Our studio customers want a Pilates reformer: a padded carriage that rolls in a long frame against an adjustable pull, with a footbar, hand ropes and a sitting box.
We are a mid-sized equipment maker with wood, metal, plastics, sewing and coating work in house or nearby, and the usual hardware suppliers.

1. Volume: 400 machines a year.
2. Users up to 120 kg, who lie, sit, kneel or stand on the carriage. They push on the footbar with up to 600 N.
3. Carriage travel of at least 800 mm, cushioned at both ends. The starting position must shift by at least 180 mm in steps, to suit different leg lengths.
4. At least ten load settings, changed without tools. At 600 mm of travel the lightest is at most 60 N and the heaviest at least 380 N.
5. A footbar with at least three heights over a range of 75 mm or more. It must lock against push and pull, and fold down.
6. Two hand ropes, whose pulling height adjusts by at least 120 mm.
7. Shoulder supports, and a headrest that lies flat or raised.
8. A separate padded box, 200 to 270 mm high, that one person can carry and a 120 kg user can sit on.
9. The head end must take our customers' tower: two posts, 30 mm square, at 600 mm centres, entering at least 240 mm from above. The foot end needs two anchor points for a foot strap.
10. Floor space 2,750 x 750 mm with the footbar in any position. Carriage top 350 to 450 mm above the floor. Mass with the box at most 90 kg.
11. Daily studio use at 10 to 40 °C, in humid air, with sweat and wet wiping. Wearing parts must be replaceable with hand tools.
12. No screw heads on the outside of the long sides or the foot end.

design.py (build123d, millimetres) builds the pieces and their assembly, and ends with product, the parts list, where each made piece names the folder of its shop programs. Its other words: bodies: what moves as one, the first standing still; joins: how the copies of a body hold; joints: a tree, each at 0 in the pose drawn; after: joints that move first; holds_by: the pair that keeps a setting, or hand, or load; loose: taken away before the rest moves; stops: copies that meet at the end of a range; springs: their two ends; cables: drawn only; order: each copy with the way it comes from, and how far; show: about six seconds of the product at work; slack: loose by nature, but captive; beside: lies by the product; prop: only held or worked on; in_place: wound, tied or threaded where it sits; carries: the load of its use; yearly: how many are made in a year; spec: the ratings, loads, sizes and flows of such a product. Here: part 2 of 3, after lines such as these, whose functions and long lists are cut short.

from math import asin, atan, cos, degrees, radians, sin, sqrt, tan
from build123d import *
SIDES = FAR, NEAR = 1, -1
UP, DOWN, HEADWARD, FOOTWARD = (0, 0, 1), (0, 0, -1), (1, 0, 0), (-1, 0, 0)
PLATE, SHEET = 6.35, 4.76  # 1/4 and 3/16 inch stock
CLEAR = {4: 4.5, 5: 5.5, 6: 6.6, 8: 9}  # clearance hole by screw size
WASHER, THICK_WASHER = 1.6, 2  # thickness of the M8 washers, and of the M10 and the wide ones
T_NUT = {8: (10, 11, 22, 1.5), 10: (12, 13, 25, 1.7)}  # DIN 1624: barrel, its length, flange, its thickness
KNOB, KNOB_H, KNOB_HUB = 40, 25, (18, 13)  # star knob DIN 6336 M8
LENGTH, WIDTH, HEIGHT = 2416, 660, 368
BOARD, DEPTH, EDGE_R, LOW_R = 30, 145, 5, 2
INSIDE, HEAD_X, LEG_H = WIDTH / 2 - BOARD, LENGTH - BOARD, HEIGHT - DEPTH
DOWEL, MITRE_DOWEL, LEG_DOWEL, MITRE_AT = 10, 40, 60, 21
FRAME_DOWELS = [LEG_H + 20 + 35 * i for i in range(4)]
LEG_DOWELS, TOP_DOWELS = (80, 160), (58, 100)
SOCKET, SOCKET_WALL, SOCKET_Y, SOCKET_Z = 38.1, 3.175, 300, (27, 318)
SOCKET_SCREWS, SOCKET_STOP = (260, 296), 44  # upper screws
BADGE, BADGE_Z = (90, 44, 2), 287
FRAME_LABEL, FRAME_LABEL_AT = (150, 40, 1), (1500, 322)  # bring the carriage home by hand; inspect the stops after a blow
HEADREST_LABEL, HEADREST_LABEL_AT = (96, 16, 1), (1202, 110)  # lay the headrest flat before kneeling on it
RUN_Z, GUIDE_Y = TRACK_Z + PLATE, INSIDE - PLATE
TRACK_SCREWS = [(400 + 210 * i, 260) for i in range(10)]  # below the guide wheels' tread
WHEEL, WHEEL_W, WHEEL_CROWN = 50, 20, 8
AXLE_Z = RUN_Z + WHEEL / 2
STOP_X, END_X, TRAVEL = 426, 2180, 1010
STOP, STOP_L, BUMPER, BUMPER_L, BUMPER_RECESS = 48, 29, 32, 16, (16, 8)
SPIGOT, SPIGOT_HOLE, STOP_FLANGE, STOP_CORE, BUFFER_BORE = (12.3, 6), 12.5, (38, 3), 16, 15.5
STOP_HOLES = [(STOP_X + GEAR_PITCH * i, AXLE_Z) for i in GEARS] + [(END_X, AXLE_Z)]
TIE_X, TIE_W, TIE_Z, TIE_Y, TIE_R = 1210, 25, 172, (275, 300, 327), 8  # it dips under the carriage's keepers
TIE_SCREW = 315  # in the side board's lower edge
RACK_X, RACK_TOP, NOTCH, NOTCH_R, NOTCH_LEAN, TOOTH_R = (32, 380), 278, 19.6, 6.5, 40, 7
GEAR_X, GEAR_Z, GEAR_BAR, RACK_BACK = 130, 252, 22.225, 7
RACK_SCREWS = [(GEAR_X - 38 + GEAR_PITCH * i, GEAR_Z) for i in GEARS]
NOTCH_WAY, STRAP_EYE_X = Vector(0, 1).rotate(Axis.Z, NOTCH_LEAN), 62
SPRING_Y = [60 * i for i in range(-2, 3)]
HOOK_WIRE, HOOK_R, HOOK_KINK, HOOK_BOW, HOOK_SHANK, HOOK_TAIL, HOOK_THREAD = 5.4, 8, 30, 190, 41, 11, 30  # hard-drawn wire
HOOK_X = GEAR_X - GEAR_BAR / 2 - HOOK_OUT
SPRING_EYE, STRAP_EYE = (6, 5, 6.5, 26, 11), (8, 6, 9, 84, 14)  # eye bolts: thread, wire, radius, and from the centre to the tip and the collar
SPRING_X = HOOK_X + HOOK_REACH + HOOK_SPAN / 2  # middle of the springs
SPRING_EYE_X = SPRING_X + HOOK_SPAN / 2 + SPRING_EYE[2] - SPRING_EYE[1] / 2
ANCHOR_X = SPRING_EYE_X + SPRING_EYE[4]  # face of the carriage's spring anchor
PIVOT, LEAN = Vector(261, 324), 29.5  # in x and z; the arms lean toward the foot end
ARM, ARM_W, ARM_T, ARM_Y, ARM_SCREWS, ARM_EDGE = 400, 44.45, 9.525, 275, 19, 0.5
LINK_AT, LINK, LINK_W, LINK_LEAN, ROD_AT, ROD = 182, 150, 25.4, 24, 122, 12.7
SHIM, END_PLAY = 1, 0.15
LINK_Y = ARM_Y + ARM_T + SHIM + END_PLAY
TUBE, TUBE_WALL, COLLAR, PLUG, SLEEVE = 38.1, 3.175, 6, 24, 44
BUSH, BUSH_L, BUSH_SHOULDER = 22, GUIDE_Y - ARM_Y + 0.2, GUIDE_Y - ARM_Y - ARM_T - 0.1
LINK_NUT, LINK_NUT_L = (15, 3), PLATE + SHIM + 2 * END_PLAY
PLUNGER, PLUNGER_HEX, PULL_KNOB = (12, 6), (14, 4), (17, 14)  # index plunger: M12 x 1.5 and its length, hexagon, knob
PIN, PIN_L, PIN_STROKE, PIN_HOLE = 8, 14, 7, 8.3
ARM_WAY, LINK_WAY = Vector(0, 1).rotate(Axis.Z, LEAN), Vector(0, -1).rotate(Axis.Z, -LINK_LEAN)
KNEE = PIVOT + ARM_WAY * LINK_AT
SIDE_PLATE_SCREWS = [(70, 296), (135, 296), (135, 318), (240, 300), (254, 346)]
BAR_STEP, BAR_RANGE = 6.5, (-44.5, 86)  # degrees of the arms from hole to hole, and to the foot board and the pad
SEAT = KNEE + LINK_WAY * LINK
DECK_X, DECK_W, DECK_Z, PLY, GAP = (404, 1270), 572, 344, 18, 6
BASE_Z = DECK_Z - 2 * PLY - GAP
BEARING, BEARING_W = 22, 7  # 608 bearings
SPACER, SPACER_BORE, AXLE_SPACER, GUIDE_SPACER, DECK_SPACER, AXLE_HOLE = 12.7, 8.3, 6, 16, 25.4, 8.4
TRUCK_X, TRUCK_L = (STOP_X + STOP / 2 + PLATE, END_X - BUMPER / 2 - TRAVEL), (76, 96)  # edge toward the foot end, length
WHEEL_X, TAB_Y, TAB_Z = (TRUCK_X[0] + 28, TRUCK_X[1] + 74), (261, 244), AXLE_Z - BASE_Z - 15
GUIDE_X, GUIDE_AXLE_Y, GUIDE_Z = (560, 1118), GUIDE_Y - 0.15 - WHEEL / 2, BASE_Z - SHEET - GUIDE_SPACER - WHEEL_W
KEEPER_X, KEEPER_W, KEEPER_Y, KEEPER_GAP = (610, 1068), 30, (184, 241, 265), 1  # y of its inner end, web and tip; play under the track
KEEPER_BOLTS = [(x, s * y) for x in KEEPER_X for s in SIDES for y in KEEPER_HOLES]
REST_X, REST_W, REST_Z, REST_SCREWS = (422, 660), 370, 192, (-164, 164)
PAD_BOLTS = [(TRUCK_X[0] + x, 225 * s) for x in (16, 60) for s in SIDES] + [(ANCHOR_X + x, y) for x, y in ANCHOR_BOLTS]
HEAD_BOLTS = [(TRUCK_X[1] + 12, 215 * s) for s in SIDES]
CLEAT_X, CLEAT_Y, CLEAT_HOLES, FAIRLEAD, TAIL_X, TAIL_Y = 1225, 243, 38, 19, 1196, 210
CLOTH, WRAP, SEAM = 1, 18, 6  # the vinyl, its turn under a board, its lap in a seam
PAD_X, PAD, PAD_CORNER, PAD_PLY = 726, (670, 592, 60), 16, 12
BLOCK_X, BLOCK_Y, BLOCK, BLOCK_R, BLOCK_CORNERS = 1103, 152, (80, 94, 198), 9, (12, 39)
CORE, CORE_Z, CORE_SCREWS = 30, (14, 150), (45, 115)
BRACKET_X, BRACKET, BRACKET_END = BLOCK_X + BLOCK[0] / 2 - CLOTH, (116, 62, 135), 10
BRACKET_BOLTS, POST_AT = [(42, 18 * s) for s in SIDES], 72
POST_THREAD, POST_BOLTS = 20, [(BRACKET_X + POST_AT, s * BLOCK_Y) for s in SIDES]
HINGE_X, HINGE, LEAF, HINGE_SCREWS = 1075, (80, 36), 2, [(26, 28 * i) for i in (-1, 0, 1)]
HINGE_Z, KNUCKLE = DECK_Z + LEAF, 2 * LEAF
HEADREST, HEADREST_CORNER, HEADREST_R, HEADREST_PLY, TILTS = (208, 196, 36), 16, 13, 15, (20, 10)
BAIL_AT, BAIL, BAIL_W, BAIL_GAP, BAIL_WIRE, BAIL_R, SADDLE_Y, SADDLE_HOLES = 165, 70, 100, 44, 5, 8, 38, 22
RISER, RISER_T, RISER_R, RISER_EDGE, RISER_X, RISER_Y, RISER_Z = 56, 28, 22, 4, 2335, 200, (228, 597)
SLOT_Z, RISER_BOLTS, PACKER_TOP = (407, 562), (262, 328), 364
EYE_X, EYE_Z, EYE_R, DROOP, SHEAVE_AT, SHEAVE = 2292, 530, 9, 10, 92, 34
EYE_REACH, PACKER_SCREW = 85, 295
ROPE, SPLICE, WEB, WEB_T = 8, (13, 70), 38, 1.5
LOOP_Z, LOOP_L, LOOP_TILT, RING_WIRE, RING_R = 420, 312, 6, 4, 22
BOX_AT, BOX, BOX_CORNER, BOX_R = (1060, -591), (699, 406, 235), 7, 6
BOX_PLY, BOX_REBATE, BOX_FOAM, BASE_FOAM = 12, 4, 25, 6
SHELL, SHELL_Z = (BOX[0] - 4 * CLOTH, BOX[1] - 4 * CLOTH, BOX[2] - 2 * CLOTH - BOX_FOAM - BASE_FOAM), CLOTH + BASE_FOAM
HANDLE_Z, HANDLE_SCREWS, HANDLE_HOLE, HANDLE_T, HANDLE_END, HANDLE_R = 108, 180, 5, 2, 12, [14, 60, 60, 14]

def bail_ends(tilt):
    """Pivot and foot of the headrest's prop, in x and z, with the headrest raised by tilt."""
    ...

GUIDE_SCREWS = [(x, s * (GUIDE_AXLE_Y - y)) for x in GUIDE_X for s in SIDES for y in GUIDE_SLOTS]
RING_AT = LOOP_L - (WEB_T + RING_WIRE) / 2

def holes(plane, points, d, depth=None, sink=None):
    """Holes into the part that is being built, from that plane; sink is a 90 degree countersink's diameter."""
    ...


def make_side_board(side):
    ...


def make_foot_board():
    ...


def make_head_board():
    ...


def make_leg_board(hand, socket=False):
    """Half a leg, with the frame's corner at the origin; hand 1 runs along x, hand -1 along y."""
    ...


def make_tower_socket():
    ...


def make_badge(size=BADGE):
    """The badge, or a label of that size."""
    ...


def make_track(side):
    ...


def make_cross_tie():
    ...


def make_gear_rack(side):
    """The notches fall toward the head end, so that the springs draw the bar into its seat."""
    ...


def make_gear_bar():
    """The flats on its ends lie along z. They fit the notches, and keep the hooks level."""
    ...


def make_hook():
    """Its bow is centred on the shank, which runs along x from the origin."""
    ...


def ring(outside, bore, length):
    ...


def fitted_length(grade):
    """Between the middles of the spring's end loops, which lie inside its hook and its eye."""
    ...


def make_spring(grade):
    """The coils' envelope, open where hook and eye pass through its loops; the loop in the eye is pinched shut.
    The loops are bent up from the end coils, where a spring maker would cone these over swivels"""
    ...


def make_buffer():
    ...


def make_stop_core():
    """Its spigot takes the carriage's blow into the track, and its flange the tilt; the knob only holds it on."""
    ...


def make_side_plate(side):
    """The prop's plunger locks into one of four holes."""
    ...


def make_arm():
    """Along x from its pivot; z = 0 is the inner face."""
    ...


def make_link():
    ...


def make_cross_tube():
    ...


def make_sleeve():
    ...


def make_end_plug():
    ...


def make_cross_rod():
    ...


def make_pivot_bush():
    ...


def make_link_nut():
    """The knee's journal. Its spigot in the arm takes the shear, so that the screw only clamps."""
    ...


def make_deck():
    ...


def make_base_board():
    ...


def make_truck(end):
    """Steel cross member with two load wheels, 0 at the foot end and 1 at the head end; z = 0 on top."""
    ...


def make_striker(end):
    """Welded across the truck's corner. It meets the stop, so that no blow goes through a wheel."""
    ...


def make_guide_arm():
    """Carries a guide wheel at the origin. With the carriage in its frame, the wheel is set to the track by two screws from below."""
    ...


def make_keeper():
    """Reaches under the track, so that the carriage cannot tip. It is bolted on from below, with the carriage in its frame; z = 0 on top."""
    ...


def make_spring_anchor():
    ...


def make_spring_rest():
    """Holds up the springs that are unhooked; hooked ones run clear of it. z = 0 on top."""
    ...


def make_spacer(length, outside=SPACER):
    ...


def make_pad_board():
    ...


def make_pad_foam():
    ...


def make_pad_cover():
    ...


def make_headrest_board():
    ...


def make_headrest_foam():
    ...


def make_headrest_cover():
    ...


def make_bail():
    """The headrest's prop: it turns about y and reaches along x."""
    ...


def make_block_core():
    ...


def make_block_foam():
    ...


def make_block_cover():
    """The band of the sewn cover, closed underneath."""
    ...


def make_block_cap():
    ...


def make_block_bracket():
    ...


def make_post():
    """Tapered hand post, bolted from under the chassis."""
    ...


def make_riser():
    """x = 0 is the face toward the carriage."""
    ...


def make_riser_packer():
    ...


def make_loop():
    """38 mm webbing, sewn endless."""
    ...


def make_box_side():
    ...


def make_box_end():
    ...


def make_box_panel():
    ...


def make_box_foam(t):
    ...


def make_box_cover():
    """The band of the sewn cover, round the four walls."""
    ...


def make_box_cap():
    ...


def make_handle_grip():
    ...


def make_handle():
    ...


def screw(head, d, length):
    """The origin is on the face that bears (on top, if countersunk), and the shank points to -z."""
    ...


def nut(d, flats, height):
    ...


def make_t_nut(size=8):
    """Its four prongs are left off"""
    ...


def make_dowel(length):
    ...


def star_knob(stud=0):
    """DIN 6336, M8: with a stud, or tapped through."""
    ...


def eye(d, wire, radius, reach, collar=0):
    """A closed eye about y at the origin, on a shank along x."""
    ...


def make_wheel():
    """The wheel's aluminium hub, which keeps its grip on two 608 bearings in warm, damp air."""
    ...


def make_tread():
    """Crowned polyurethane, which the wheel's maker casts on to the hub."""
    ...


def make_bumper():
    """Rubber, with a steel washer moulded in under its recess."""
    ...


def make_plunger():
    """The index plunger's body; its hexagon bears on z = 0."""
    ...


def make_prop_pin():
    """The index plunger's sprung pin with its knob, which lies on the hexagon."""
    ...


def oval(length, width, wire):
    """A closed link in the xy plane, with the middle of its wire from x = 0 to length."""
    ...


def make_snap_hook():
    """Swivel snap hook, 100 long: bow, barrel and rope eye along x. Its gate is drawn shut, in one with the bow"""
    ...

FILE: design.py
def make_d_ring():
    """For 38 mm webbing; the straight bar stands on z."""
    with BuildPart() as part:
        with BuildSketch(Plane.XZ) as face:
            with BuildLine():
                bow = CenterArc((RING_R - 4, 0), RING_R + RING_WIRE / 2, -90, 180)
                Polyline(bow @ 1, (-RING_WIRE / 2, RING_R + RING_WIRE / 2), (-RING_WIRE / 2, -RING_R - RING_WIRE / 2), bow @ 0)
            make_face()
            fillet(face.vertices().group_by(Axis.X)[0], RING_WIRE + 1)
            offset(amount=-RING_WIRE, mode=Mode.SUBTRACT)
        extrude(amount=RING_WIRE / 2, both=True)
        fillet(part.edges().filter_by(Axis.Y, reverse=True), 0.48 * RING_WIRE)
    return part.part

def make_pulley_block():
    """Swivel block for 8 mm rope; the sheave's axle is y, the eye lies toward +x."""
    with BuildPart() as block:
        with BuildSketch(Plane.XZ):
            with BuildLine():
                CenterArc((0, 0), 20, 0, 360)
                CenterArc((33, 0), 10, 0, 360)
            make_hull()
        extrude(amount=9, both=True)
        Box(52, 12, 50, mode=Mode.SUBTRACT)
        Cylinder(3, 12, rotation=(90, 0, 0))
        with Locations((49, 0)):
            Torus(7, 2, rotation=(90, 0, 0))
    return block.part


def make_sheave():
    with BuildPart() as sheave:
        Cylinder(SHEAVE / 2, 11, rotation=(90, 0, 0))
        Torus(SHEAVE / 2, ROPE / 2 + 0.5, rotation=(90, 0, 0), mode=Mode.SUBTRACT)
        holes(Plane.XZ, [(0, 0)], 6.2)
    return sheave.part


def make_cleat():
    """Cam cleat for 8 mm rope, screw holes 38 apart, with a fairlead that keeps the rising rope in it; its sprung cams are drawn in one with it"""
    cams = [(0, s * CLEAT_HOLES / 2) for s in SIDES]
    with BuildPart() as cleat:
        with BuildSketch():
            SlotCenterToCenter(CLEAT_HOLES, 31, rotation=90)
        extrude(amount=6)
        with Locations(*cams):
            Cylinder((CLEAT_HOLES - ROPE) / 2, 23, align=(Align.CENTER, Align.CENTER, Align.MIN))
        holes(Plane.XY.offset(23), cams, CLEAR[5], sink=10)
        with BuildSketch(Plane.YZ.offset(FAIRLEAD)):
            with Locations((0, 11.5)):
                RectangleRounded(22, 23, 4)
            with Locations((0, 13)):
                Circle(ROPE / 2 + 1.5, mode=Mode.SUBTRACT)
        extrude(amount=4, both=True)
    return cleat.part


def hinge_leaf(way):
    """One leaf of the headrest's backflap hinge about y: way 1 is under the headrest, way -1 on the deck."""
    with BuildPart() as leaf:
        with Locations((way * HINGE[1] / 2, 0, way * (KNUCKLE - LEAF / 2))):
            Box(HINGE[1], HINGE[0], LEAF)
        Cylinder(KNUCKLE, HINGE[0], rotation=(90, 0, 0))
        with Locations(*[(0, y * HINGE[0] / 3) for y in (SIDES if way == 1 else [0])]):
            Box(2 * KNUCKLE + 4, HINGE[0] / 3 + 0.3, 2 * KNUCKLE, mode=Mode.SUBTRACT)
        Cylinder(2 if way == -1 else 2.05, HINGE[0], rotation=(90, 0, 0), mode=Mode.ADD if way == -1 else Mode.SUBTRACT)
        holes(Plane((0, 0, way * (KNUCKLE - LEAF)), x_dir=(way, 0, 0), z_dir=(0, 0, -way)), HINGE_SCREWS, 4.2, sink=8)
    return leaf.part


def make_saddle():
    """Two-hole clip over the prop's wire; it stands on z = 0."""
    with BuildPart() as clip:
        Box(SADDLE_HOLES + 10, 10, 1, align=(Align.CENTER, Align.CENTER, Align.MIN))
        Box(BAIL_WIRE + 2.4, 10, BAIL_WIRE + 1, align=(Align.CENTER, Align.CENTER, Align.MIN))
        Box(BAIL_WIRE + 0.4, 10, BAIL_WIRE + 0.2, align=(Align.CENTER, Align.CENTER, Align.MIN), mode=Mode.SUBTRACT)
        holes(Plane.XY, [(s * SADDLE_HOLES / 2, 0) for s in SIDES], 3.8)
    return clip.part


# ---- Places

def at(x, y, z, way=UP):
    """A place whose z axis points that way."""
    return Plane((x, y, z), z_dir=way).location


def inward(point, y, side):
    """A place at a point in x and z, y from the middle, whose z axis points to the middle."""
    x, z = tuple(point)[:2]
    return at(x, side * y, z, (0, -side, 0))


def along(point, way, y, side):
    """A place at a point in x and z, y from the middle, with its x axis that way and its z axis outward."""
    return Plane((point.X, side * y, point.Y), x_dir=(way.X, 0, way.Y), z_dir=(0, side, 0)).location


CORNERS = [Pos(x, s * WIDTH / 2) * Rot(Z=90 * i) for i, (x, s) in enumerate([(0, NEAR), (LENGTH, NEAR), (LENGTH, FAR), (0, FAR)])]
WALL = {s: Pos(Y=s * INSIDE) for s in SIDES}
ARMS = [along(PIVOT, ARM_WAY, ARM_Y, s) for s in SIDES]
LINKS = [along(KNEE, LINK_WAY, LINK_Y, s) for s in SIDES]
FLIP = Rot(X=180)
AXLES = [at(x, s * (y + AXLE_SPACER), AXLE_Z, (0, s, 0)) for x, y in zip(WHEEL_X, TAB_Y) for s in SIDES]
STRIKERS = [[Pos(x - PLATE / 2, 0, BASE_Z) * Rot(Z=90 - 90 * s) for s in SIDES] for x in TRUCK_X]
GUIDES = [at(x, s * GUIDE_AXLE_Y, GUIDE_Z + WHEEL_W, DOWN) for x in GUIDE_X for s in SIDES]
STOPS, ENDS = ([inward((x, AXLE_Z), GUIDE_Y, s) for s in SIDES] for x in (STOP_X, END_X))
BLOCKS = [Pos(BLOCK_X, s * BLOCK_Y, DECK_Z) for s in SIDES]
BRACKETS = [Pos(BRACKET_X, s * BLOCK_Y, DECK_Z) for s in SIDES]
HEAD_HINGE = Pos(HINGE_X, 0, HINGE_Z) * Rot(Y=-TILTS[0])
HEAD_PAD = HEAD_HINGE * Pos(HEADREST[0] / 2, 0, KNUCKLE)
SADDLES = [HEAD_HINGE * Pos(BAIL_AT, s * SADDLE_Y, KNUCKLE) * FLIP for s in SIDES]
BAIL_TOP, BAIL_FOOT = bail_ends(TILTS[0])
EYES = [Pos(EYE_X, s * RISER_Y, EYE_Z) for s in SIDES]
PULLEYS = [e * Rot(Y=-DROOP) * Pos(-SHEAVE_AT) for e in EYES]
LOOPS = [Pos(BLOCK_X - (BLOCK[0] + WEB_T) / 2, s * BLOCK_Y, LOOP_Z) * Rot(Y=LOOP_TILT) for s in SIDES]
RINGS = [loop * Pos(RING_AT, 0, -WEB / 2) for loop in LOOPS]
SNAPS = [r * Pos(2 * RING_R - 4 - RING_WIRE - 0.3) * Rot(Y=-2 * LOOP_TILT) for r in RINGS]
STRAP_EYES = [Pos(STRAP_EYE_X, s * (INSIDE - BOARD / 2), LEG_H - STRAP_EYE[4]) * Rot(Y=-90) for s in SIDES]
BOX_FLOOR = Pos(*BOX_AT)
BOX_FLIPPED = BOX_FLOOR * Pos(Z=BOX[2]) * FLIP
BOX_FACES = [BOX_FLOOR * Rot(Z=90 * i) * Pos(0, CLOTH - BOX[1 - i % 2] / 2) * Rot(X=90) for i in range(4)]
BOX_WALLS = [face * Pos(0, SHELL_Z + SHELL[2] / 2, -CLOTH) * Rot(Y=180) for face in BOX_FACES]

HANDLE_HOLES = [face * Pos(s * HANDLE_SCREWS / 2, HANDLE_Z, HANDLE_T) for face in BOX_FACES for s in SIDES]
SPRING_GRADES = ["Medium", "Light", "Heavy", "Light", "Medium"]
SPRING_PLACES = [Plane.YZ.location * Pos(y, GEAR_Z, SPRING_X - fitted_length(grade) / 2) for grade, y in zip(SPRING_GRADES, SPRING_Y)]


def copies(piece, places):
    return [place * piece for place in places]


if __name__ == "__main__":
    assembly = Compound(children=[
        WALL[FAR] * make_side_board(FAR),  # Far side board-1
        WALL[NEAR] * make_side_board(NEAR),  # Near side board-1
        Pos(BOARD) * Rot(Z=90) * make_foot_board(),  # Foot board-1
        Pos(HEAD_X) * Rot(Z=-90) * make_head_board(),  # Head board-1
        *copies(make_leg_board(1), [CORNERS[i] for i in (0, 2, 3)]),  # Right leg board
        *copies(make_leg_board(-1), [CORNERS[i] for i in (0, 1, 3)]),  # Left leg board
        CORNERS[1] * make_leg_board(1, socket=True),  # Right socket leg board-1
        CORNERS[2] * make_leg_board(-1, socket=True),  # Left socket leg board-1
        *copies(make_dowel(MITRE_DOWEL), [c * at(MITRE_AT, MITRE_AT, z, (1, -1, 0)) for c in CORNERS for z in (*LEG_DOWELS, *FRAME_DOWELS)]),  # Mitre dowel
        *copies(make_dowel(LEG_DOWEL), [c * Pos(*p, LEG_H) for c in CORNERS for u in TOP_DOWELS for p in ((u, BOARD / 2), (BOARD / 2, u))]),  # Leg dowel
        *copies(make_tower_socket(), [Pos(LENGTH, s * SOCKET_Y) for s in SIDES]),  # Tower socket
        *copies(screw("wood", 5, 25), [at(LENGTH + SOCKET_WALL, s * SOCKET_Y, z, HEADWARD) for s in SIDES for z in SOCKET_SCREWS]),  # Socket screw
        *copies(screw("pan", 5.5, 60), [at(LENGTH + SOCKET, s * SOCKET_Y, SOCKET_STOP, HEADWARD) for s in SIDES]),  # Socket stop screw
        Pos(HEAD_X, 0, BADGE_Z) * Rot(Z=-90) * Rot(X=90) * make_badge(),  # Badge-1
        WALL[FAR] * Pos(FRAME_LABEL_AT[0], 0, FRAME_LABEL_AT[1]) * Rot(X=90) * make_badge(FRAME_LABEL),  # Frame label-1
        WALL[FAR] * make_track(FAR),  # Far track-1
        WALL[NEAR] * make_track(NEAR),  # Near track-1
        *copies(screw("wood", 5, 30), [inward(p, GUIDE_Y + 0.2, s) for s in SIDES for p in TRACK_SCREWS]),  # Track screw
        Pos(TIE_X, 0, LEG_H) * make_cross_tie(),  # Cross tie-1
        *copies(screw("wood", 6, 30), [at(TIE_X, s * TIE_SCREW, LEG_H - SHEET, DOWN) for s in SIDES]),  # Tie screw
        *copies(make_t_nut(), [inward(p, INSIDE + T_NUT[8][3], s) for s in SIDES for p in STOP_HOLES]),  # Stop nut

        *copies(make_stop_core(), [p * Pos(Z=-SPIGOT[1]) for p in STOPS]),  # Stop core
        *copies(make_buffer(), [p * Pos(Z=STOP_FLANGE[1]) for p in STOPS]),  # Buffer
        *copies(star_knob(45), [p * Pos(Z=STOP_L) for p in STOPS]),  # Stop knob
        *copies(make_bumper(), ENDS),  # End bumper
        *copies(screw("button", 8, 25), [p * Pos(Z=BUMPER_L - BUMPER_RECESS[1]) for p in ENDS]),  # Stop screw
        WALL[FAR] * make_gear_rack(FAR),  # Far gear rack-1
        WALL[NEAR] * make_gear_rack(NEAR),  # Near gear rack-1
        *copies(screw("wood", 5, 50), [inward(p, INSIDE - BOARD, s) for s in SIDES for p in RACK_SCREWS]),  # Rack screw
        *copies(eye(*STRAP_EYE), [p * Rot(X=90) for p in STRAP_EYES]),  # Strap eye
        *copies(ring(16, 8.4, WASHER), [Pos(STRAP_EYE_X, s * (INSIDE - BOARD / 2), RACK_TOP) for s in SIDES]),  # Strap washer
        *copies(nut(8, 13, 9.2), [Pos(STRAP_EYE_X, s * (INSIDE - BOARD / 2), RACK_TOP + WASHER) for s in SIDES]),  # Strap nut
        *copies(oval(50, 22, 4), [p * Pos(-3.8) * Rot(Z=180) * Rot(X=90) for p in STRAP_EYES]),  # Strap ring
        Pos(GEAR_X, 0, GEAR_Z) * Rot(Y=-NOTCH_LEAN) * make_gear_bar(),  # Gear bar-1
        *copies(make_hook(), [Pos(HOOK_X, y, GEAR_Z) for y in SPRING_Y]),  # Hook
        *copies(nut(6, 10, 5.2), [at(GEAR_X - GEAR_BAR / 2, y, GEAR_Z, FOOTWARD) for y in SPRING_Y]),  # Hook nut
        *copies(eye(*SPRING_EYE), [Pos(SPRING_EYE_X, y, GEAR_Z) for y in SPRING_Y]),  # Spring eye
        *copies(nut(6, 10, 7), [at(ANCHOR_X + SHEET, y, GEAR_Z, HEADWARD) for y in SPRING_Y]),  # Eye nut
        SPRING_PLACES[2] * make_spring("Heavy"),  # Heavy spring-1
        *copies(make_spring("Medium"), SPRING_PLACES[::4]),  # Medium spring
        *copies(make_spring("Light"), SPRING_PLACES[1::2]),  # Light spring
        WALL[FAR] * make_side_plate(FAR),  # Far side plate-1
        WALL[NEAR] * make_side_plate(NEAR),  # Near side plate-1
        *copies(screw("wood", 6, 30), [inward(p, GUIDE_Y, s) for s in SIDES for p in SIDE_PLATE_SCREWS]),  # Plate screw
        *copies(make_pivot_bush(), [inward(PIVOT, GUIDE_Y, s) for s in SIDES]),  # Pivot bush
        *copies(ring(20, 10.5, THICK_WASHER), [inward(PIVOT, GUIDE_Y - BUSH_L, s) for s in SIDES]),  # Pivot washer
        *copies(screw("button", 10, 40), [inward(PIVOT, GUIDE_Y - BUSH_L - THICK_WASHER, s) for s in SIDES]),  # Pivot screw
        *copies(make_t_nut(10), [inward(PIVOT, INSIDE + T_NUT[10][3], s) for s in SIDES]),  # Pivot nut
        *copies(make_arm(), ARMS),  # Arm
        ARMS[0] * Pos(ARM, 0, -COLLAR) * FLIP * make_cross_tube(),  # Cross tube-1
        ARMS[0] * Pos(ARM, 0, -COLLAR) * FLIP * make_sleeve(),  # Sleeve-1
        *copies(make_end_plug(), [a * Pos(ARM) * FLIP for a in ARMS]),  # End plug
        *copies(screw("flat", 8, 30), [a * Pos(ARM + s * ARM_SCREWS / 2, 0, ARM_T) for a in ARMS for s in SIDES]),  # Bar screw
        *copies(screw("flat", 6, 20), [a * Pos(LINK_AT) * FLIP for a in ARMS]),  # Link screw
        *copies(ring(20, 12.2, SHIM), [a * Pos(LINK_AT, 0, ARM_T) for a in ARMS]),  # Link washer
        *copies(make_link_nut(), [a * Pos(LINK_AT, 0, ARM_T + LINK_NUT_L + LINK_NUT[1]) * FLIP for a in ARMS]),  # Link nut
        *copies(make_link(), LINKS),  # Link
        *copies(make_plunger(), [k * Pos(LINK) for k in LINKS]),  # Plunger
        *copies(make_prop_pin(), [k * Pos(LINK) for k in LINKS]),  # Prop pin
        LINKS[0] * Pos(ROD_AT, 0, -LINK_Y) * make_cross_rod(),  # Cross rod-1
        *copies(screw("flat", 6, 16), [k * Pos(ROD_AT, 0, PLATE) for k in LINKS]),  # Rod screw
        Pos(Z=BASE_Z) * make_base_board(),  # Base board-1
        Pos(Z=DECK_Z) * make_deck(),  # Deck-1
        Pos(*HEADREST_LABEL_AT, DECK_Z) * make_badge(HEADREST_LABEL),  # Headrest label-1
        Pos(Z=BASE_Z) * make_truck(0),  # Truck-1
        Pos(Z=BASE_Z) * make_truck(1),  # Head truck-1
        *copies(make_striker(0), STRIKERS[0]),  # Foot striker
        *copies(make_striker(1), STRIKERS[1]),  # Head striker
        *copies(make_guide_arm(), [Pos(x, s * GUIDE_AXLE_Y, BASE_Z - SHEET) * Rot(Z=90 - 90 * s) for x in GUIDE_X for s in SIDES]),  # Guide arm
        *copies(make_t_nut(), [Pos(x, y, BASE_Z + PLY) for x, y in GUIDE_SCREWS]),  # Guide nut
        *copies(ring(16, 8.4, WASHER), [at(x, y, BASE_Z - SHEET, DOWN) for x, y in GUIDE_SCREWS]),  # Guide washer
        *copies(screw("cap", 8, 25), [at(x, y, BASE_Z - SHEET - WASHER, DOWN) for x, y in GUIDE_SCREWS]),  # Guide screw
        *copies(make_keeper(), [Pos(x, 0, BASE_Z) * Rot(Z=90 - 90 * s) for x in KEEPER_X for s in SIDES]),  # Keeper
        *copies(make_t_nut(), [Pos(x, y, BASE_Z + PLY) for x, y in KEEPER_BOLTS]),  # Keeper nut
        *copies(screw("cap", 8, 25), [at(x, y, BASE_Z - SHEET, DOWN) for x, y in KEEPER_BOLTS]),  # Keeper bolt
        Pos(ANCHOR_X, 0, BASE_Z) * make_spring_anchor(),  # Spring anchor-1
        *copies(make_spring_rest(), [Pos(x, 0, BASE_Z) for x in REST_X]),  # Spring rest
        *copies(screw("wood", 5, 50), [Pos(x, y, BASE_Z + PLY) for x in REST_X for y in REST_SCREWS]),  # Rest screw
        *copies(make_spacer(GAP, DECK_SPACER), [Pos(x, y, BASE_Z + PLY) for x, y in PAD_BOLTS + HEAD_BOLTS + POST_BOLTS]),  # Deck spacer
        *copies(screw("cap", 8, 60), [at(x, y, BASE_Z - SHEET, DOWN) for x, y in PAD_BOLTS]),  # Pad bolt
        *copies(screw("cap", 8, 45), [at(x, y, BASE_Z - SHEET, DOWN) for x, y in HEAD_BOLTS]),  # Deck bolt
        *copies(screw("cap", 8, 70), [at(x, y, BASE_Z - SHEET, DOWN) for x, y in POST_BOLTS]),  # Post bolt
        *copies(make_t_nut(), [Pos(x, y, DECK_Z + PAD_PLY) for x, y in PAD_BOLTS]),  # Pad nut
        *copies(make_t_nut(), [Pos(x, y, DECK_Z) for x, y in HEAD_BOLTS] + [b * at(x, y, -PLY, DOWN) for b in BRACKETS for x, y in BRACKET_BOLTS]),  # Deck nut
        *copies(make_wheel(), AXLES + GUIDES),  # Wheel
        *copies(make_tread(), AXLES + GUIDES),  # Tread
        *copies(ring(BEARING, 12.9, BEARING_W), [a * Pos(Z=z) for a in AXLES + GUIDES for z in (0, WHEEL_W - BEARING_W)]),  # Outer ring
        *copies(ring(12.5, 8, BEARING_W), [a * Pos(Z=z) for a in AXLES + GUIDES for z in (0, WHEEL_W - BEARING_W)]),  # Inner ring
        *copies(make_spacer(AXLE_SPACER), [a * Pos(Z=BEARING_W) for a in AXLES + GUIDES] + [a * Pos(Z=-AXLE_SPACER) for a in AXLES]),  # Short spacer
        *copies(make_spacer(GUIDE_SPACER), [g * Pos(Z=-GUIDE_SPACER) for g in GUIDES]),  # Long spacer
        *copies(screw("button", 8, 45), [a * Pos(Z=WHEEL_W) for a in AXLES]),  # Axle bolt
        *copies(screw("cap", 8, 55), [g * Pos(Z=WHEEL_W) for g in GUIDES]),  # Guide bolt
        *copies(nut(8, 13, 9.2), [a * Pos(Z=-AXLE_SPACER - SHEET) * FLIP for a in AXLES] + [g * Pos(Z=-GUIDE_SPACER - SHEET) * FLIP for g in GUIDES]),  # Axle nut
        Pos(PAD_X, 0, DECK_Z) * make_pad_board(),  # Pad board-1
        Pos(PAD_X, 0, DECK_Z) * make_pad_foam(),  # Pad foam-1
        Pos(PAD_X, 0, DECK_Z) * make_pad_cover(),  # Pad cover-1
        *copies(make_block_core(), BLOCKS),  # Block core
        *copies(make_block_foam(), BLOCKS),  # Block foam
        *copies(make_block_cover(), BLOCKS),  # Block cover
        *copies(make_block_cap(), [b * Rot(Z=90 - 90 * s) for b in BLOCKS for s in SIDES]),  # Block cap
        *copies(make_block_bracket(), BRACKETS),  # Block bracket
        *copies(screw("wood", 5, 30), [b * at(PLATE, 0, z, HEADWARD) for b in BRACKETS for z in CORE_SCREWS]),  # Block screw
        *copies(screw("flat", 8, 25), [b * Pos(x, y, PLATE) for b in BRACKETS for x, y in BRACKET_BOLTS]),  # Bracket screw
        *copies(make_post(), [b * Pos(POST_AT, 0, PLATE) for b in BRACKETS]),  # Post
        HEAD_PAD * make_headrest_board(),  # Headrest board-1
        HEAD_PAD * make_headrest_foam(),  # Headrest foam-1
        HEAD_PAD * make_headrest_cover(),  # Headrest cover-1
        Pos(HINGE_X, 0, HINGE_Z) * hinge_leaf(-1),  # Deck leaf-1
        HEAD_HINGE * hinge_leaf(1),  # Headrest leaf-1
        *copies(screw("wood", 4, 12), [Pos(HINGE_X - x, y, DECK_Z) for x, y in HINGE_SCREWS] + [HEAD_HINGE * at(x, y, KNUCKLE - LEAF, DOWN) for x, y in HINGE_SCREWS]),  # Hinge screw
        Plane((BAIL_TOP.X, 0, BAIL_TOP.Y), x_dir=(BAIL_FOOT.X - BAIL_TOP.X, 0, BAIL_FOOT.Y - BAIL_TOP.Y), z_dir=(0, 1, 0)).location * Rot(X=90) * make_bail(),  # Bail-1
        *copies(make_saddle(), SADDLES),  # Saddle
        *copies(screw("pan", 3.5, 13), [p * Pos(s * SADDLE_HOLES / 2, 0, 1) for p in SADDLES for s in SIDES]),  # Saddle screw
        *copies(make_cleat(), [Pos(CLEAT_X, s * CLEAT_Y, BASE_Z + PLY) for s in SIDES]),  # Cleat
        *copies(screw("wood", 5, 40), [Pos(CLEAT_X, s * CLEAT_Y + t * CLEAT_HOLES / 2, BASE_Z + PLY + 23) for s in SIDES for t in SIDES]),  # Cleat screw
        *copies(make_riser(), [Pos(RISER_X, s * RISER_Y) for s in SIDES]),  # Riser
        *copies(make_riser_packer(), [Pos(RISER_X + RISER_T, s * RISER_Y) for s in SIDES]),  # Riser packer
        *copies(screw("wood", 5, 45), [at(RISER_X + RISER_T, s * RISER_Y, PACKER_SCREW, FOOTWARD) for s in SIDES]),  # Packer screw
        *copies(make_t_nut(), [at(LENGTH, s * RISER_Y, z, HEADWARD) for s in SIDES for z in RISER_BOLTS]),  # Riser nut
        *copies(screw("button", 8, 80), [at(RISER_X - WASHER, s * RISER_Y, RISER_BOLTS[0], FOOTWARD) for s in SIDES]),  # Riser bolt
        *copies(star_knob(80), [at(RISER_X - THICK_WASHER, s * RISER_Y, RISER_BOLTS[1], FOOTWARD) for s in SIDES]),  # Riser knob
        *copies(ring(24, 8.4, THICK_WASHER), [at(RISER_X, s * RISER_Y, RISER_BOLTS[1], FOOTWARD) for s in SIDES]),  # Knob washer
        *copies(ring(16, 8.4, WASHER), [at(RISER_X, s * RISER_Y, RISER_BOLTS[0], FOOTWARD) for s in SIDES]),  # Riser washer

        *copies(ring(24, 8.4, 2), [at(x, s * RISER_Y, EYE_Z, HEADWARD) for s in SIDES for x in (RISER_X - 2, RISER_X + RISER_T)]),  # Clamp washer
        *copies(star_knob(), [at(RISER_X - 2, s * RISER_Y, EYE_Z, FOOTWARD) for s in SIDES]),  # Clamp knob
        *copies(nut(8, 13, 9.2), [at(RISER_X + RISER_T + 2, s * RISER_Y, EYE_Z, HEADWARD) for s in SIDES]),  # Clamp nut
        *copies(eye(8, 6, EYE_R, EYE_REACH), EYES),  # Eye bolt
        *copies(oval(41, 16, 4), [p * Pos(47.2) for p in PULLEYS]),  # Pulley link
        *copies(make_pulley_block(), PULLEYS),  # Pulley block
        *copies(make_sheave(), PULLEYS),  # Sheave
        *copies(make_loop(), LOOPS),  # Loop
        *copies(make_d_ring(), RINGS),  # D-ring
        *copies(make_snap_hook(), SNAPS),  # Snap hook
        *copies(make_box_side(), BOX_WALLS[::2]),  # Box side
        *copies(make_box_end(), BOX_WALLS[1::2]),  # Box end
        *copies(make_box_panel(), [BOX_FLOOR * Pos(Z=SHELL_Z + z) for z in (0, SHELL[2] - BOX_PLY)]),  # Box panel
        BOX_FLOOR * Pos(Z=SHELL_Z + SHELL[2]) * make_box_foam(BOX_FOAM),  # Box foam-1
        BOX_FLOOR * Pos(Z=SHELL_Z) * FLIP * make_box_foam(BASE_FOAM),  # Box base foam-1
        BOX_FLOOR * make_box_cover(),  # Box cover-1
        *copies(make_box_cap(), [BOX_FLOOR, BOX_FLIPPED]),  # Box cap
        *copies(make_handle(), [face * Pos(0, HANDLE_Z) for face in BOX_FACES]),  # Handle
        *copies(make_handle_grip(), [face * Pos(0, HANDLE_Z) for face in BOX_FACES]),  # Handle grip
        *copies(ring(15, 5.3, 1.2), HANDLE_HOLES),  # Handle washer
        *copies(screw("pan", 4.8, 16), [p * Pos(Z=1.2) for p in HANDLE_HOLES]),  # Handle screw
    ])


def n(name, first=1, last=None):
    """Names of a run of copies."""
    return [f"{name}-{i}" for i in range(first, (last or first) + 1)]


def made(material, finish, *names, **more):
    return {name: {"folder": name.lower().replace(" ", "_"), "material": material, "finish": finish, **more} for name in names}


def bought(what, finish, *names, **more):
    return {name: {"bought": what, "finish": finish, **more} for name in names}


def thread(male, start, end, d=8, pitch=1.25):
    return [{"male": male, "d": d, "pitch": pitch, "from": list(start), "to": list(end)}]


def put(names, way=UP, travel=60):
    return {"put": names, "from": [round(v, 4) for v in way], "travel": travel}


def group(name, steps, way=UP, travel=300):
    return [{"group": name, "steps": steps}, put(["@" + name], way, travel)]


def way_of(place, way=UP):
    return tuple((place * Pos(*way)).position - place.position)


def point(place, *local):
    return list((place * Pos(*local)).position)


def wheel_steps(i, place):
    """Presses both bearings into wheel i, with the spacer between them."""
    out, back = way_of(place), way_of(place, DOWN)
    rings = [n("Outer ring", k) + n("Inner ring", k) for k in (2 * i - 1, 2 * i)]
    return group(f"wheel {i}", [put(n("Wheel", i) + n("Tread", i)), put(rings[0], back, 20), put(n("Short spacer", i), out, 30), put(rings[1], out, 20)], out, 40)


def upholstered(name, place=Pos()):
    """The cover is pulled over the foam and stapled"""
    return [put(n(f"{name} foam"), way_of(place), 200), {"put": n(f"{name} cover"), "in_place": "wound"}]

def rope(i, s):
    """From the snap hook round the sheave to the cleat, and down through the chassis, inside the wheels; and its splice at the hook."""
    body, reach, start, way = f"{NAME[s]} pulley", SHEAVE / 2, Vector(point(SNAPS[i], 100, 0, 0)), Vector(1, s * 0.08, 0.2)
    splice = [[f"{NAME[s]} ring", list(start + way * u), list(way)] for u in (0, SPLICE[1])]
    return [{"d": SPLICE[0], "finish": "black fabric", "through": splice}, {"d": ROPE, "finish": "black fabric", "through": [
        *splice,
        [body, point(PULLEYS[i], -6, 0, reach), [1, 0, 0.3]], [body, point(PULLEYS[i], reach, 0, 0), way_of(PULLEYS[i], DOWN)], [body, point(PULLEYS[i], 0, 0, -reach), [-1, 0, -0.22]],
        ["carriage", [CLEAT_X + FAIRLEAD + 4, s * CLEAT_Y, DECK_Z - 11], [-1, 0, -0.1]], ["carriage", [CLEAT_X - 12, s * CLEAT_Y, DECK_Z - 11], FOOTWARD],
        ["carriage", [TAIL_X, s * TAIL_Y, BASE_Z + PLY - 4], DOWN], ["carriage", [TAIL_X, s * TAIL_Y, BASE_Z - 60], DOWN]]}]


def stroke(to, seconds):
    return {"move": {"carriage": to, **{f"wheel {i}": degrees(2 * to / WHEEL) for i in range(1, 5)}}, "seconds": seconds}


NAME = {FAR: "far", NEAR: "near"}
PAIRS = list(enumerate(SIDES, 1))
LEGS = [("Right leg board-1", "Left leg board-1"), ("Right socket leg board-1", "Left leg board-2"), ("Right leg board-2", "Left socket leg board-1"), ("Right leg board-3", "Left leg board-3")]
MITRES = [("Near side board-1", "Foot board-1"), ("Head board-1", "Near side board-1"), ("Far side board-1", "Head board-1"), ("Foot board-1", "Far side board-1")]
ACROSS = [way_of(c, (-sqrt(0.5), sqrt(0.5), 0)) for c in CORNERS]
TRUCKS = [("Foot", "Truck-1"), ("Head", "Head truck-1")]
SPRING_NAMES = ["Medium spring-1", "Light spring-1", "Heavy spring-1", "Light spring-2", "Medium spring-2"]
STEEL, STAINLESS, ALUMINIUM, FREE_CUTTING = "mild steel S235", "stainless steel 304", "aluminium 6061-T6", "free-cutting steel 11SMnPb30"
BAIL_LEAN = degrees(asin((BAIL_TOP.X - BAIL_FOOT.X) / BAIL))
ROD_GAP = degrees(asin((ARM_W + ROD) / 2 / ROD_AT))  # between link and arm, when the cross rod lies on the arm
PROP_RANGE, NOTCH_OUT = [ROD_GAP - LEAN - LINK_LEAN, 180 - ROD_GAP - LEAN - LINK_LEAN], (NOTCH_WAY.X, 0, NOTCH_WAY.Y)
PINS_OUT, PINS_IN = ({f"{NAME[s]} pin": out for s in SIDES} for out in (PIN_STROKE, 0))
HOOK_WAY = Vector(HEADWARD).rotate(Axis.Y, NOTCH_LEAN)  # in the gear bar
INDEX_PLUNGER = "index plunger M12 x 1.5 with rest position, hardened pin 8, stroke 7, spring 8 to 25 N"
ROLLER = "wheel 50 x 20, polyurethane tread on an aluminium hub, for 608 bearings"

product = {
    "name": "Pilates reformer with box",
    "yearly": 400,
    "pieces": {
        **made("beech", "#c4854a beech", "Far side board", "Near side board", "Foot board", "Head board", "Right leg board", "Left leg board", "Right socket leg board", "Left socket leg board",
               "Far gear rack", "Near gear rack", "Riser", "Riser packer", "Spring rest", "Block core"),
        **made("plywood", "plywood", "Base board", "Deck", "Pad board", "Headrest board", "Box side", "Box end", "Box panel"),
        **made("foam", "grey foam", "Pad foam", "Block foam", "Headrest foam", "Box foam", "Box base foam"),
        **made("fabric", "#232326 plastic", "Pad cover", "Block cover", "Block cap", "Headrest cover", "Box cover", "Box cap"),
        **made("fabric", "black fabric", "Loop", "Handle", "Handle grip"),
        **made("rubber EPDM", "black rubber", "Sleeve", "Buffer"),
        **made(ALUMINIUM, "aluminium", "Far track", "Near track", "Tower socket", "Arm", "Link", "Cross tube", "End plug", "Cross rod"),
        **made(ALUMINIUM, "aluminium", "Post", threads=thread(False, (0, 0, 0), (0, 0, POST_THREAD))),
        **made(STAINLESS, "stainless steel", "Far side plate", "Near side plate", "Bail"),
        **made(STAINLESS, "stainless steel", "Hook", threads=thread(True, (0, 0, 0), (HOOK_THREAD, 0, 0), 6, 1)),
        **made(FREE_CUTTING, "zinc steel", "Gear bar", threads=[t for y in SPRING_Y for t in thread(False, Vector(0, y) - HOOK_WAY * GEAR_BAR / 2, Vector(0, y) + HOOK_WAY * GEAR_BAR / 2, 6, 1)]),
        **made("stainless steel 303", "stainless steel", "Link nut"),
        **made(STEEL, "light grey paint", "Cross tie", "Spring anchor", "Guide arm", "Keeper"),
        **made("structural steel S355", "light grey paint", "Truck", "Head truck", "Foot striker", "Head striker", "Block bracket"),
        **made(FREE_CUTTING, "zinc steel", "Short spacer", "Long spacer", "Stop core"),
        **made("brass C360", "brass", "Pivot bush"),
        **made("acetal (POM)", "black plastic", "Deck spacer"),
        **made("acrylic", "black plastic", "Badge"),
        **made("acrylic", "white plastic", "Frame label", "Headrest label"),
        **made("spring steel", "zinc steel", "Heavy spring", "Medium spring", "Light spring"),
        **bought("fluted beech dowel 10 x 40", "beech", "Mitre dowel", material="beech"),
        **bought("fluted beech dowel 10 x 60", "beech", "Leg dowel", material="beech"),
        **{name: {"bought": size} for name, size in {
            "Socket screw": "WOOD 5x25", "Socket stop screw": "TAPPING 5.5x60", "Track screw": "WOOD 5x30", "Tie screw": "WOOD 6x30", "Plate screw": "WOOD 6x30",
            "Pivot washer": "ISO7089 M10", "Hook nut": "ISO4032 M6", "Eye nut": "ISO7040 M6", "Strap washer": "ISO7089 M8", "Strap nut": "ISO7040 M8",
            "Guide screw": "ISO4762 M8x25", "Guide washer": "ISO7089 M8", "Keeper bolt": "ISO4762 M8x25", "Post bolt": "ISO4762 M8x70", "Packer screw": "WOOD 5x45",
            "Rest screw": "WOOD 5x50", "Pad bolt": "ISO4762 M8x60", "Deck bolt": "ISO4762 M8x45", "Outer ring": "BEARING 608", "Inner ring": "BEARING 608",
            "Axle bolt": "ISO7380 M8x45", "Guide bolt": "ISO4762 M8x55", "Axle nut": "ISO7040 M8", "Block screw": "WOOD 5x30", "Bracket screw": "ISO10642 M8x25",
            "Hinge screw": "WOOD 4x12", "Saddle screw": "TAPPING 3.5x13", "Cleat screw": "WOOD 5x40", "Riser washer": "ISO7089 M8",
            "Clamp nut": "ISO7040 M8"}.items()},
        **bought("ISO7380 M8x25", "blackened steel", "Stop screw"),
        **bought("WOOD 5x50", "blackened steel", "Rack screw"),
        **bought("ISO10642 M8x30", "blackened steel", "Bar screw"),
        **bought("ISO10642 M6x20", "zinc steel", "Link screw"),
        **bought("ISO10642 M6x16", "zinc steel", "Rod screw"),
        **bought("ISO7380 M10x40", "zinc steel", "Pivot screw"),
        **bought("ISO7380 M8x80", "zinc steel", "Riser bolt"),
        **bought("TAPPING 4.8x16", "blackened steel", "Handle screw"),
        **bought("wide washer ISO 7093, 5.3 x 15", "blackened steel", "Handle washer", material="steel"),
        **bought("wide washer ISO 7093, 8.4 x 24", "zinc steel", "Clamp washer", "Knob washer", material="steel"),
        **bought("nylon shim washer 12.2 x 20 x 1", "white plastic", "Link washer", material="PA6"),
        **bought(ROLLER, "aluminium", "Wheel", material=ALUMINIUM),
        **bought(ROLLER, "black plastic", "Tread", material="polyurethane"),
        **bought("recessed rubber bumper 32 x 16 with steel washer", "black rubber", "End bumper", material="rubber"),
        **bought(INDEX_PLUNGER, "zinc steel", "Plunger", material="steel", threads=thread(True, (0, 0, 0), (0, 0, PLUNGER[1]), PLUNGER[0], 1.5)),
        **bought(INDEX_PLUNGER, "blackened steel", "Prop pin", material="steel", grams=15),
        **bought("collared eye bolt M6 x 15, eye 8", "zinc steel", "Spring eye", material="steel", threads=thread(True, (SPRING_EYE[4], 0, 0), (SPRING_EYE[3], 0, 0), 6, 1)),
        **bought("pronged T-nut DIN 1624 M8 x 11", "zinc steel", "Pad nut", "Deck nut", "Riser nut", "Stop nut", "Guide nut", "Keeper nut", material="steel", threads=thread(False, (0, 0, T_NUT[8][3]), (0, 0, -T_NUT[8][1]))),
        **bought("pronged T-nut DIN 1624 M10 x 13", "zinc steel", "Pivot nut", material="steel", threads=thread(False, (0, 0, T_NUT[10][3]), (0, 0, -T_NUT[10][1]), 10, 1.5)),
        **bought("star knob DIN 6336 with stud M8 x 45", "black plastic", "Stop knob", grams=35, threads=thread(True, (0, 0, 0), (0, 0, -45))),
        **bought("star knob DIN 6336 with stud M8 x 80", "black plastic", "Riser knob", grams=50, threads=thread(True, (0, 0, 0), (0, 0, -80))),
        **bought("star knob DIN 6336, M8 through", "black plastic", "Clamp knob", grams=25, threads=thread(False, (0, 0, 0), (0, 0, KNOB_H))),
        **bought("collared eye bolt M8 x 70 with oval ring", "zinc steel", "Strap eye", material="steel", threads=thread(True, (STRAP_EYE[3] - 30, 0, 0), (STRAP_EYE[3], 0, 0))),
        **bought("collared eye bolt M8 x 70 with oval ring", "zinc steel", "Strap ring", material="steel"),
        **bought("swivel pulley for 8 mm rope on eye bolt M8", "chrome", "Eye bolt", material="steel", threads=thread(True, (14, 0, 0), (EYE_REACH, 0, 0))),
        **bought("swivel pulley for 8 mm rope on eye bolt M8", "chrome", "Pulley link", material="steel"),
        **bought("swivel pulley for 8 mm rope on eye bolt M8", "black plastic", "Pulley block", "Sheave", material="PA6"),
        **bought("swivel snap hook on a D-ring for 38 mm webbing", "chrome", "D-ring", "Snap hook", material="steel"),
        **bought("cam cleat with fairlead for 8 mm rope", "black plastic", "Cleat", material="PA6-GF30"),
        **bought("backflap hinge 80 x 72", "zinc steel", "Deck leaf", "Headrest leaf", material="steel"),
        **bought("two-hole saddle clip 5 mm", "zinc steel", "Saddle", material="steel"),
    },
    "bodies": {
        "frame": ["Far side board-1"],
        "carriage": [name for piece, count in {
            "Base board": 1, "Deck": 1, "Truck": 1, "Head truck": 1, "Foot striker": 2, "Head striker": 2, "Guide arm": 4, "Guide nut": 8, "Guide washer": 8, "Guide screw": 8,
            "Keeper": 4, "Keeper nut": 8, "Keeper bolt": 8, "Headrest label": 1,
            "Spring anchor": 1, "Spring eye": 5, "Eye nut": 5, "Spring rest": 2, "Rest screw": 4, "Deck spacer": 10, "Pad bolt": 6, "Deck bolt": 2, "Post bolt": 2,
            "Pad nut": 6, "Deck nut": 6, "Inner ring": 16, "Short spacer": 12, "Long spacer": 4, "Axle bolt": 4, "Guide bolt": 4, "Axle nut": 8, "Pad board": 1, "Pad foam": 1,
            "Pad cover": 1, "Block core": 2, "Block foam": 2, "Block cover": 2, "Block cap": 4, "Block bracket": 2, "Block screw": 4, "Bracket screw": 4, "Post": 2, "Deck leaf": 1,
            "Hinge screw": 3, "Cleat": 2, "Cleat screw": 4}.items() for name in n(piece, 1, count)],
        **{f"wheel {i}": n("Wheel", i) + n("Tread", i) + n("Outer ring", 2 * i - 1, 2 * i) for i in range(1, 9)},
        "footbar": n("Cross tube") + n("Sleeve") + n("Bar screw", 1, 4) + [name for piece in ("Arm", "End plug", "Link screw", "Link washer", "Link nut") for name in n(piece, 1, 2)],
        "prop": n("Link", 1, 2) + n("Plunger", 1, 2) + n("Cross rod") + n("Rod screw", 1, 2),
        **{f"{NAME[s]} pin": n("Prop pin", i) for i, s in PAIRS},
        "headrest": n("Headrest board") + n("Headrest foam") + n("Headrest cover") + n("Headrest leaf") + n("Hinge screw", 4, 6) + n("Saddle", 1, 2) + n("Saddle screw", 1, 4),
        "bail": n("Bail"),
        **{f"{NAME[s]} pulley": n("Clamp washer", 2 * i - 1, 2 * i) + [f"{piece}-{i}" for piece in ("Eye bolt", "Clamp knob", "Clamp nut", "Pulley link", "Pulley block")] for i, s in PAIRS},
        **{f"{NAME[s]} sheave": n("Sheave", i) for i, s in PAIRS},
        **{f"{NAME[s]} loop": n("Loop", i) for i, s in PAIRS},
        **{f"{NAME[s]} ring": n("D-ring", i) + n("Snap hook", i) for i, s in PAIRS},
    },
    "joins": [
        *[[*pair, "glue"] for pair in LEGS + MITRES],
        *[[f"Mitre dowel-{6 * c + k + 1}", board, "glue"] for c in range(4) for k in range(6) for board in (LEGS if k < 2 else MITRES)[c]],
        # A leg is glued to the frame by its dowels alone, so that its boards can shrink and swell
        *[[f"Leg dowel-{4 * c + k + 1}", boards[c][k % 2], "glue"] for c in range(4) for k in range(4) for boards in (LEGS, MITRES)],
        ["Badge-1", "Head board-1", "glue"], ["Frame label-1", "Far side board-1", "glue"], ["Headrest label-1", "Deck-1", "glue"],
        ["Gear bar-1", "Far gear rack-1", "rests"], ["Gear bar-1", "Near gear rack-1", "rests"],
        *[[f"Buffer-{i}", f"Stop core-{i}", "press"] for i in (1, 2)],
        # Fillet welds along the tab and the top
        *[[f"{end} striker-{i}", truck, "weld"] for end, truck in TRUCKS for i in (1, 2)],
        # T-nuts are driven in and hold by their prongs
        *[[name, f"{NAME[s].title()} side board-1", "press"] for i, s in PAIRS for name in n("Stop nut", 5 * i - 4, 5 * i) + n("Pivot nut", i)],
        *[[name, "Head board-1", "press"] for name in n("Riser nut", 1, 4)],
        *[[name, "Pad board-1", "press"] for name in n("Pad nut", 1, 6)],
        *[[name, "Deck-1", "press"] for name in n("Deck nut", 1, 6)],
        *[[name, "Base board-1", "press"] for name in n("Guide nut", 1, 8) + n("Keeper nut", 1, 8)],
        *[[f"Outer ring-{i}", f"Wheel-{(i + 1) // 2}", "press"] for i in range(1, 17)],
        ["Sleeve-1", "Cross tube-1", "glue"],
        # Thread locker on the screws of the footbar, the chassis and the fixed stops
        *[[f"{piece} bolt-{i}", f"{piece} nut-{i}", "glue"] for piece, count in (("Pad", 6), ("Deck", 2), ("Keeper", 8)) for i in range(1, count + 1)],
        *[[f"{a}-{i}", f"{b}-{i}", "glue"] for a, b in (("Post bolt", "Post"), ("Plunger", "Link")) for i in (1, 2)],
        *[[f"Stop screw-{i}", f"Stop nut-{5 * i}", "glue"] for i in (1, 2)],
        *[[f"{piece} screw-{i}", f"{piece} nut-{i}", "glue"] for piece in ("Pivot", "Link") for i in (1, 2)],
        *[[name, "Cross rod-1", "glue"] for name in n("Rod screw", 1, 2)],
        *[[f"Bar screw-{i}", f"End plug-{(i + 1) // 2}", "glue"] for i in range(1, 5)],
        # Bonded in the tube
        *[[name, "Cross tube-1", "glue"] for name in n("End plug", 1, 2)],
        *[[f"{a}-{i}", f"{b}-{i}", "linked"] for i in (1, 2) for a, b in [("Pulley link", "Eye bolt"), ("Pulley link", "Pulley block"), ("Strap ring", "Strap eye")]],
        *[[f"Block foam-{i}", f"Block core-{i}", "glue"] for i in (1, 2)],
        *[[f"{name} {layer}-1", f"{name} board-1", "glue"] for name in ("Pad", "Headrest") for layer in ("foam", "cover")],
        ["Box foam-1", "Box panel-2", "glue"], ["Box base foam-1", "Box panel-1", "glue"],
        # The tapes of a cover's zip are sewn to its band and to one cap
        *[[f"Block cap-{i}", f"Block cover-{(i + 1) // 2}", "sew"] for i in range(1, 5)],
        *[[name, "Box cover-1", "sew"] for name in n("Box cap", 1, 2)],
        *[[f"Handle grip-{i}", f"Handle-{i}", "sew"] for i in range(1, 5)],
        *[[f"Box {wall}-{i}", other, "glue"] for wall in ("side", "end") for i in (1, 2) for other in n("Box panel", 1, 2)],
        *[[side, end, "glue"] for side in n("Box side", 1, 2) for end in n("Box end", 1, 2)],
    ],

    "joints": [
        {"name": "carriage", "type": "slide", "on": "frame", "moves": "carriage", "at": [PAD_X, 0, AXLE_Z], "axis": HEADWARD, "range": [0, TRAVEL]},
        *[{"name": f"wheel {i}", "type": "hinge", "on": "carriage", "moves": f"wheel {i}", "at": point(p, 0, 0, WHEEL_W / 2), "axis": [abs(round(v)) for v in way_of(p)]} for i, p in enumerate(AXLES + GUIDES, 1)],
        {"name": "footbar", "type": "hinge", "on": "frame", "moves": "footbar", "at": [PIVOT.X, 0, PIVOT.Y], "axis": [0, 1, 0], "range": list(BAR_RANGE), "after": {**PINS_OUT, "prop": PROP_RANGE[0]},
         "holds_by": ["Prop pin-1", "Far side plate-1"]},
        {"name": "prop", "type": "hinge", "on": "footbar", "moves": "prop", "at": [KNEE.X, 0, KNEE.Y], "axis": [0, 1, 0], "range": PROP_RANGE, "after": PINS_OUT,
         "holds_by": ["Prop pin-2", "Near side plate-1"]},
        *[{"name": f"{NAME[s]} pin", "type": "slide", "on": "prop", "moves": f"{NAME[s]} pin", "at": [SEAT.X, s * LINK_Y, SEAT.Y], "axis": [0, -s, 0], "range": [0, PIN_STROKE],
           "holds_by": [f"Prop pin-{i}", f"Plunger-{i}"]} for i, s in PAIRS],
        {"name": "headrest", "type": "hinge", "on": "carriage", "moves": "headrest", "at": [HINGE_X, 0, HINGE_Z], "axis": [0, -1, 0], "range": [-TILTS[0], 35],
         "after": {"bail": 90 - TILTS[0] - BAIL_LEAN}, "holds_by": ["Bail-1", "Deck-1"]},
        {"name": "bail", "type": "hinge", "on": "headrest", "moves": "bail", "at": [BAIL_TOP.X, 0, BAIL_TOP.Y], "axis": [0, 1, 0],
         "range": [-90 - TILTS[0] - BAIL_LEAN, 90 - TILTS[0] - BAIL_LEAN], "after": {"headrest": 12}, "holds_by": "hand"},
        *[{"name": f"{NAME[s]} pulley", "type": "slide", "on": "frame", "moves": f"{NAME[s]} pulley", "at": [RISER_X, s * RISER_Y, EYE_Z], "axis": UP,
           "range": [SLOT_Z[0] - EYE_Z - 1, SLOT_Z[1] - EYE_Z + 1], "holds_by": [f"Clamp washer-{2 * i - 1}", f"Riser-{i}"]} for i, s in PAIRS],
        *[{"name": f"{NAME[s]} sheave", "type": "hinge", "on": f"{NAME[s]} pulley", "moves": f"{NAME[s]} sheave", "at": point(PULLEYS[i - 1], 0, 0, 0), "axis": [0, 1, 0]} for i, s in PAIRS],
        *[{"name": f"{NAME[s]} loop", "type": "slide", "on": "carriage", "moves": f"{NAME[s]} loop", "at": [BLOCK_X, s * BLOCK_Y, LOOP_Z], "axis": UP, "range": [0, 220], "loose": True} for s in SIDES],
        *[{"name": f"{NAME[s]} ring", "type": "hinge", "on": f"{NAME[s]} loop", "moves": f"{NAME[s]} ring", "at": point(RINGS[i - 1], 0, 0, 0), "axis": way_of(RINGS[i - 1]), "slack": True} for i, s in PAIRS],
    ],
    "stops": [
        {"joint": "carriage", "at": 0, "between": ["Foot striker-1", "Buffer-1"]}, {"joint": "carriage", "at": TRAVEL, "between": ["Head striker-1", "End bumper-1"]},
        {"joint": "footbar", "at": BAR_RANGE[0], "between": ["Arm-1", "Foot board-1"]}, *[{"joint": "prop", "at": end, "between": ["Cross rod-1", "Arm-1"]} for end in PROP_RANGE],
        *[{"joint": f"{NAME[s]} pulley", "at": z, "between": [f"Eye bolt-{i}", f"Riser-{i}"]} for i, s in PAIRS for z in (SLOT_Z[0] - EYE_Z - 1, SLOT_Z[1] - EYE_Z + 1)],
    ],
    "springs": [{"copy": name, "from": ["frame", point(place, 0, 0, 0)], "to": ["carriage", point(place, 0, 0, fitted_length(grade))]}
                for name, grade, place in zip(SPRING_NAMES, SPRING_GRADES, SPRING_PLACES)],
    "cables": [cable for i, s in enumerate(SIDES) for cable in rope(i, s)],
    "order": [
        # Frame and legs
        put(["Far side board-1"]), put(n("Mitre dowel", 21, 24), [-v for v in ACROSS[3]]), put(["Foot board-1"], [-v for v in ACROSS[3]]),
        put(n("Mitre dowel", 3, 6) + n("Mitre dowel", 15, 18), ACROSS[2]),
        *group("near half", [put(["Head board-1"]), put(n("Mitre dowel", 9, 12), ACROSS[1]), put(["Near side board-1"], ACROSS[1])], ACROSS[2], 100),
        put(n("Leg dowel", 1, 16), DOWN),
        *[step for c, (right, left) in enumerate(LEGS) for step in group(f"leg {c + 1}", [put([right]), put(n("Mitre dowel", 6 * c + 1, 6 * c + 2), ACROSS[c]), put([left], ACROSS[c])], DOWN, 50)],
        put(n("Riser nut", 1, 4), HEADWARD), put(n("Tower socket", 1, 2), HEADWARD), put(n("Socket screw", 1, 4) + n("Socket stop screw", 1, 2), HEADWARD, 80), put(n("Badge"), FOOTWARD), put(n("Frame label"), (0, -1, 0)),
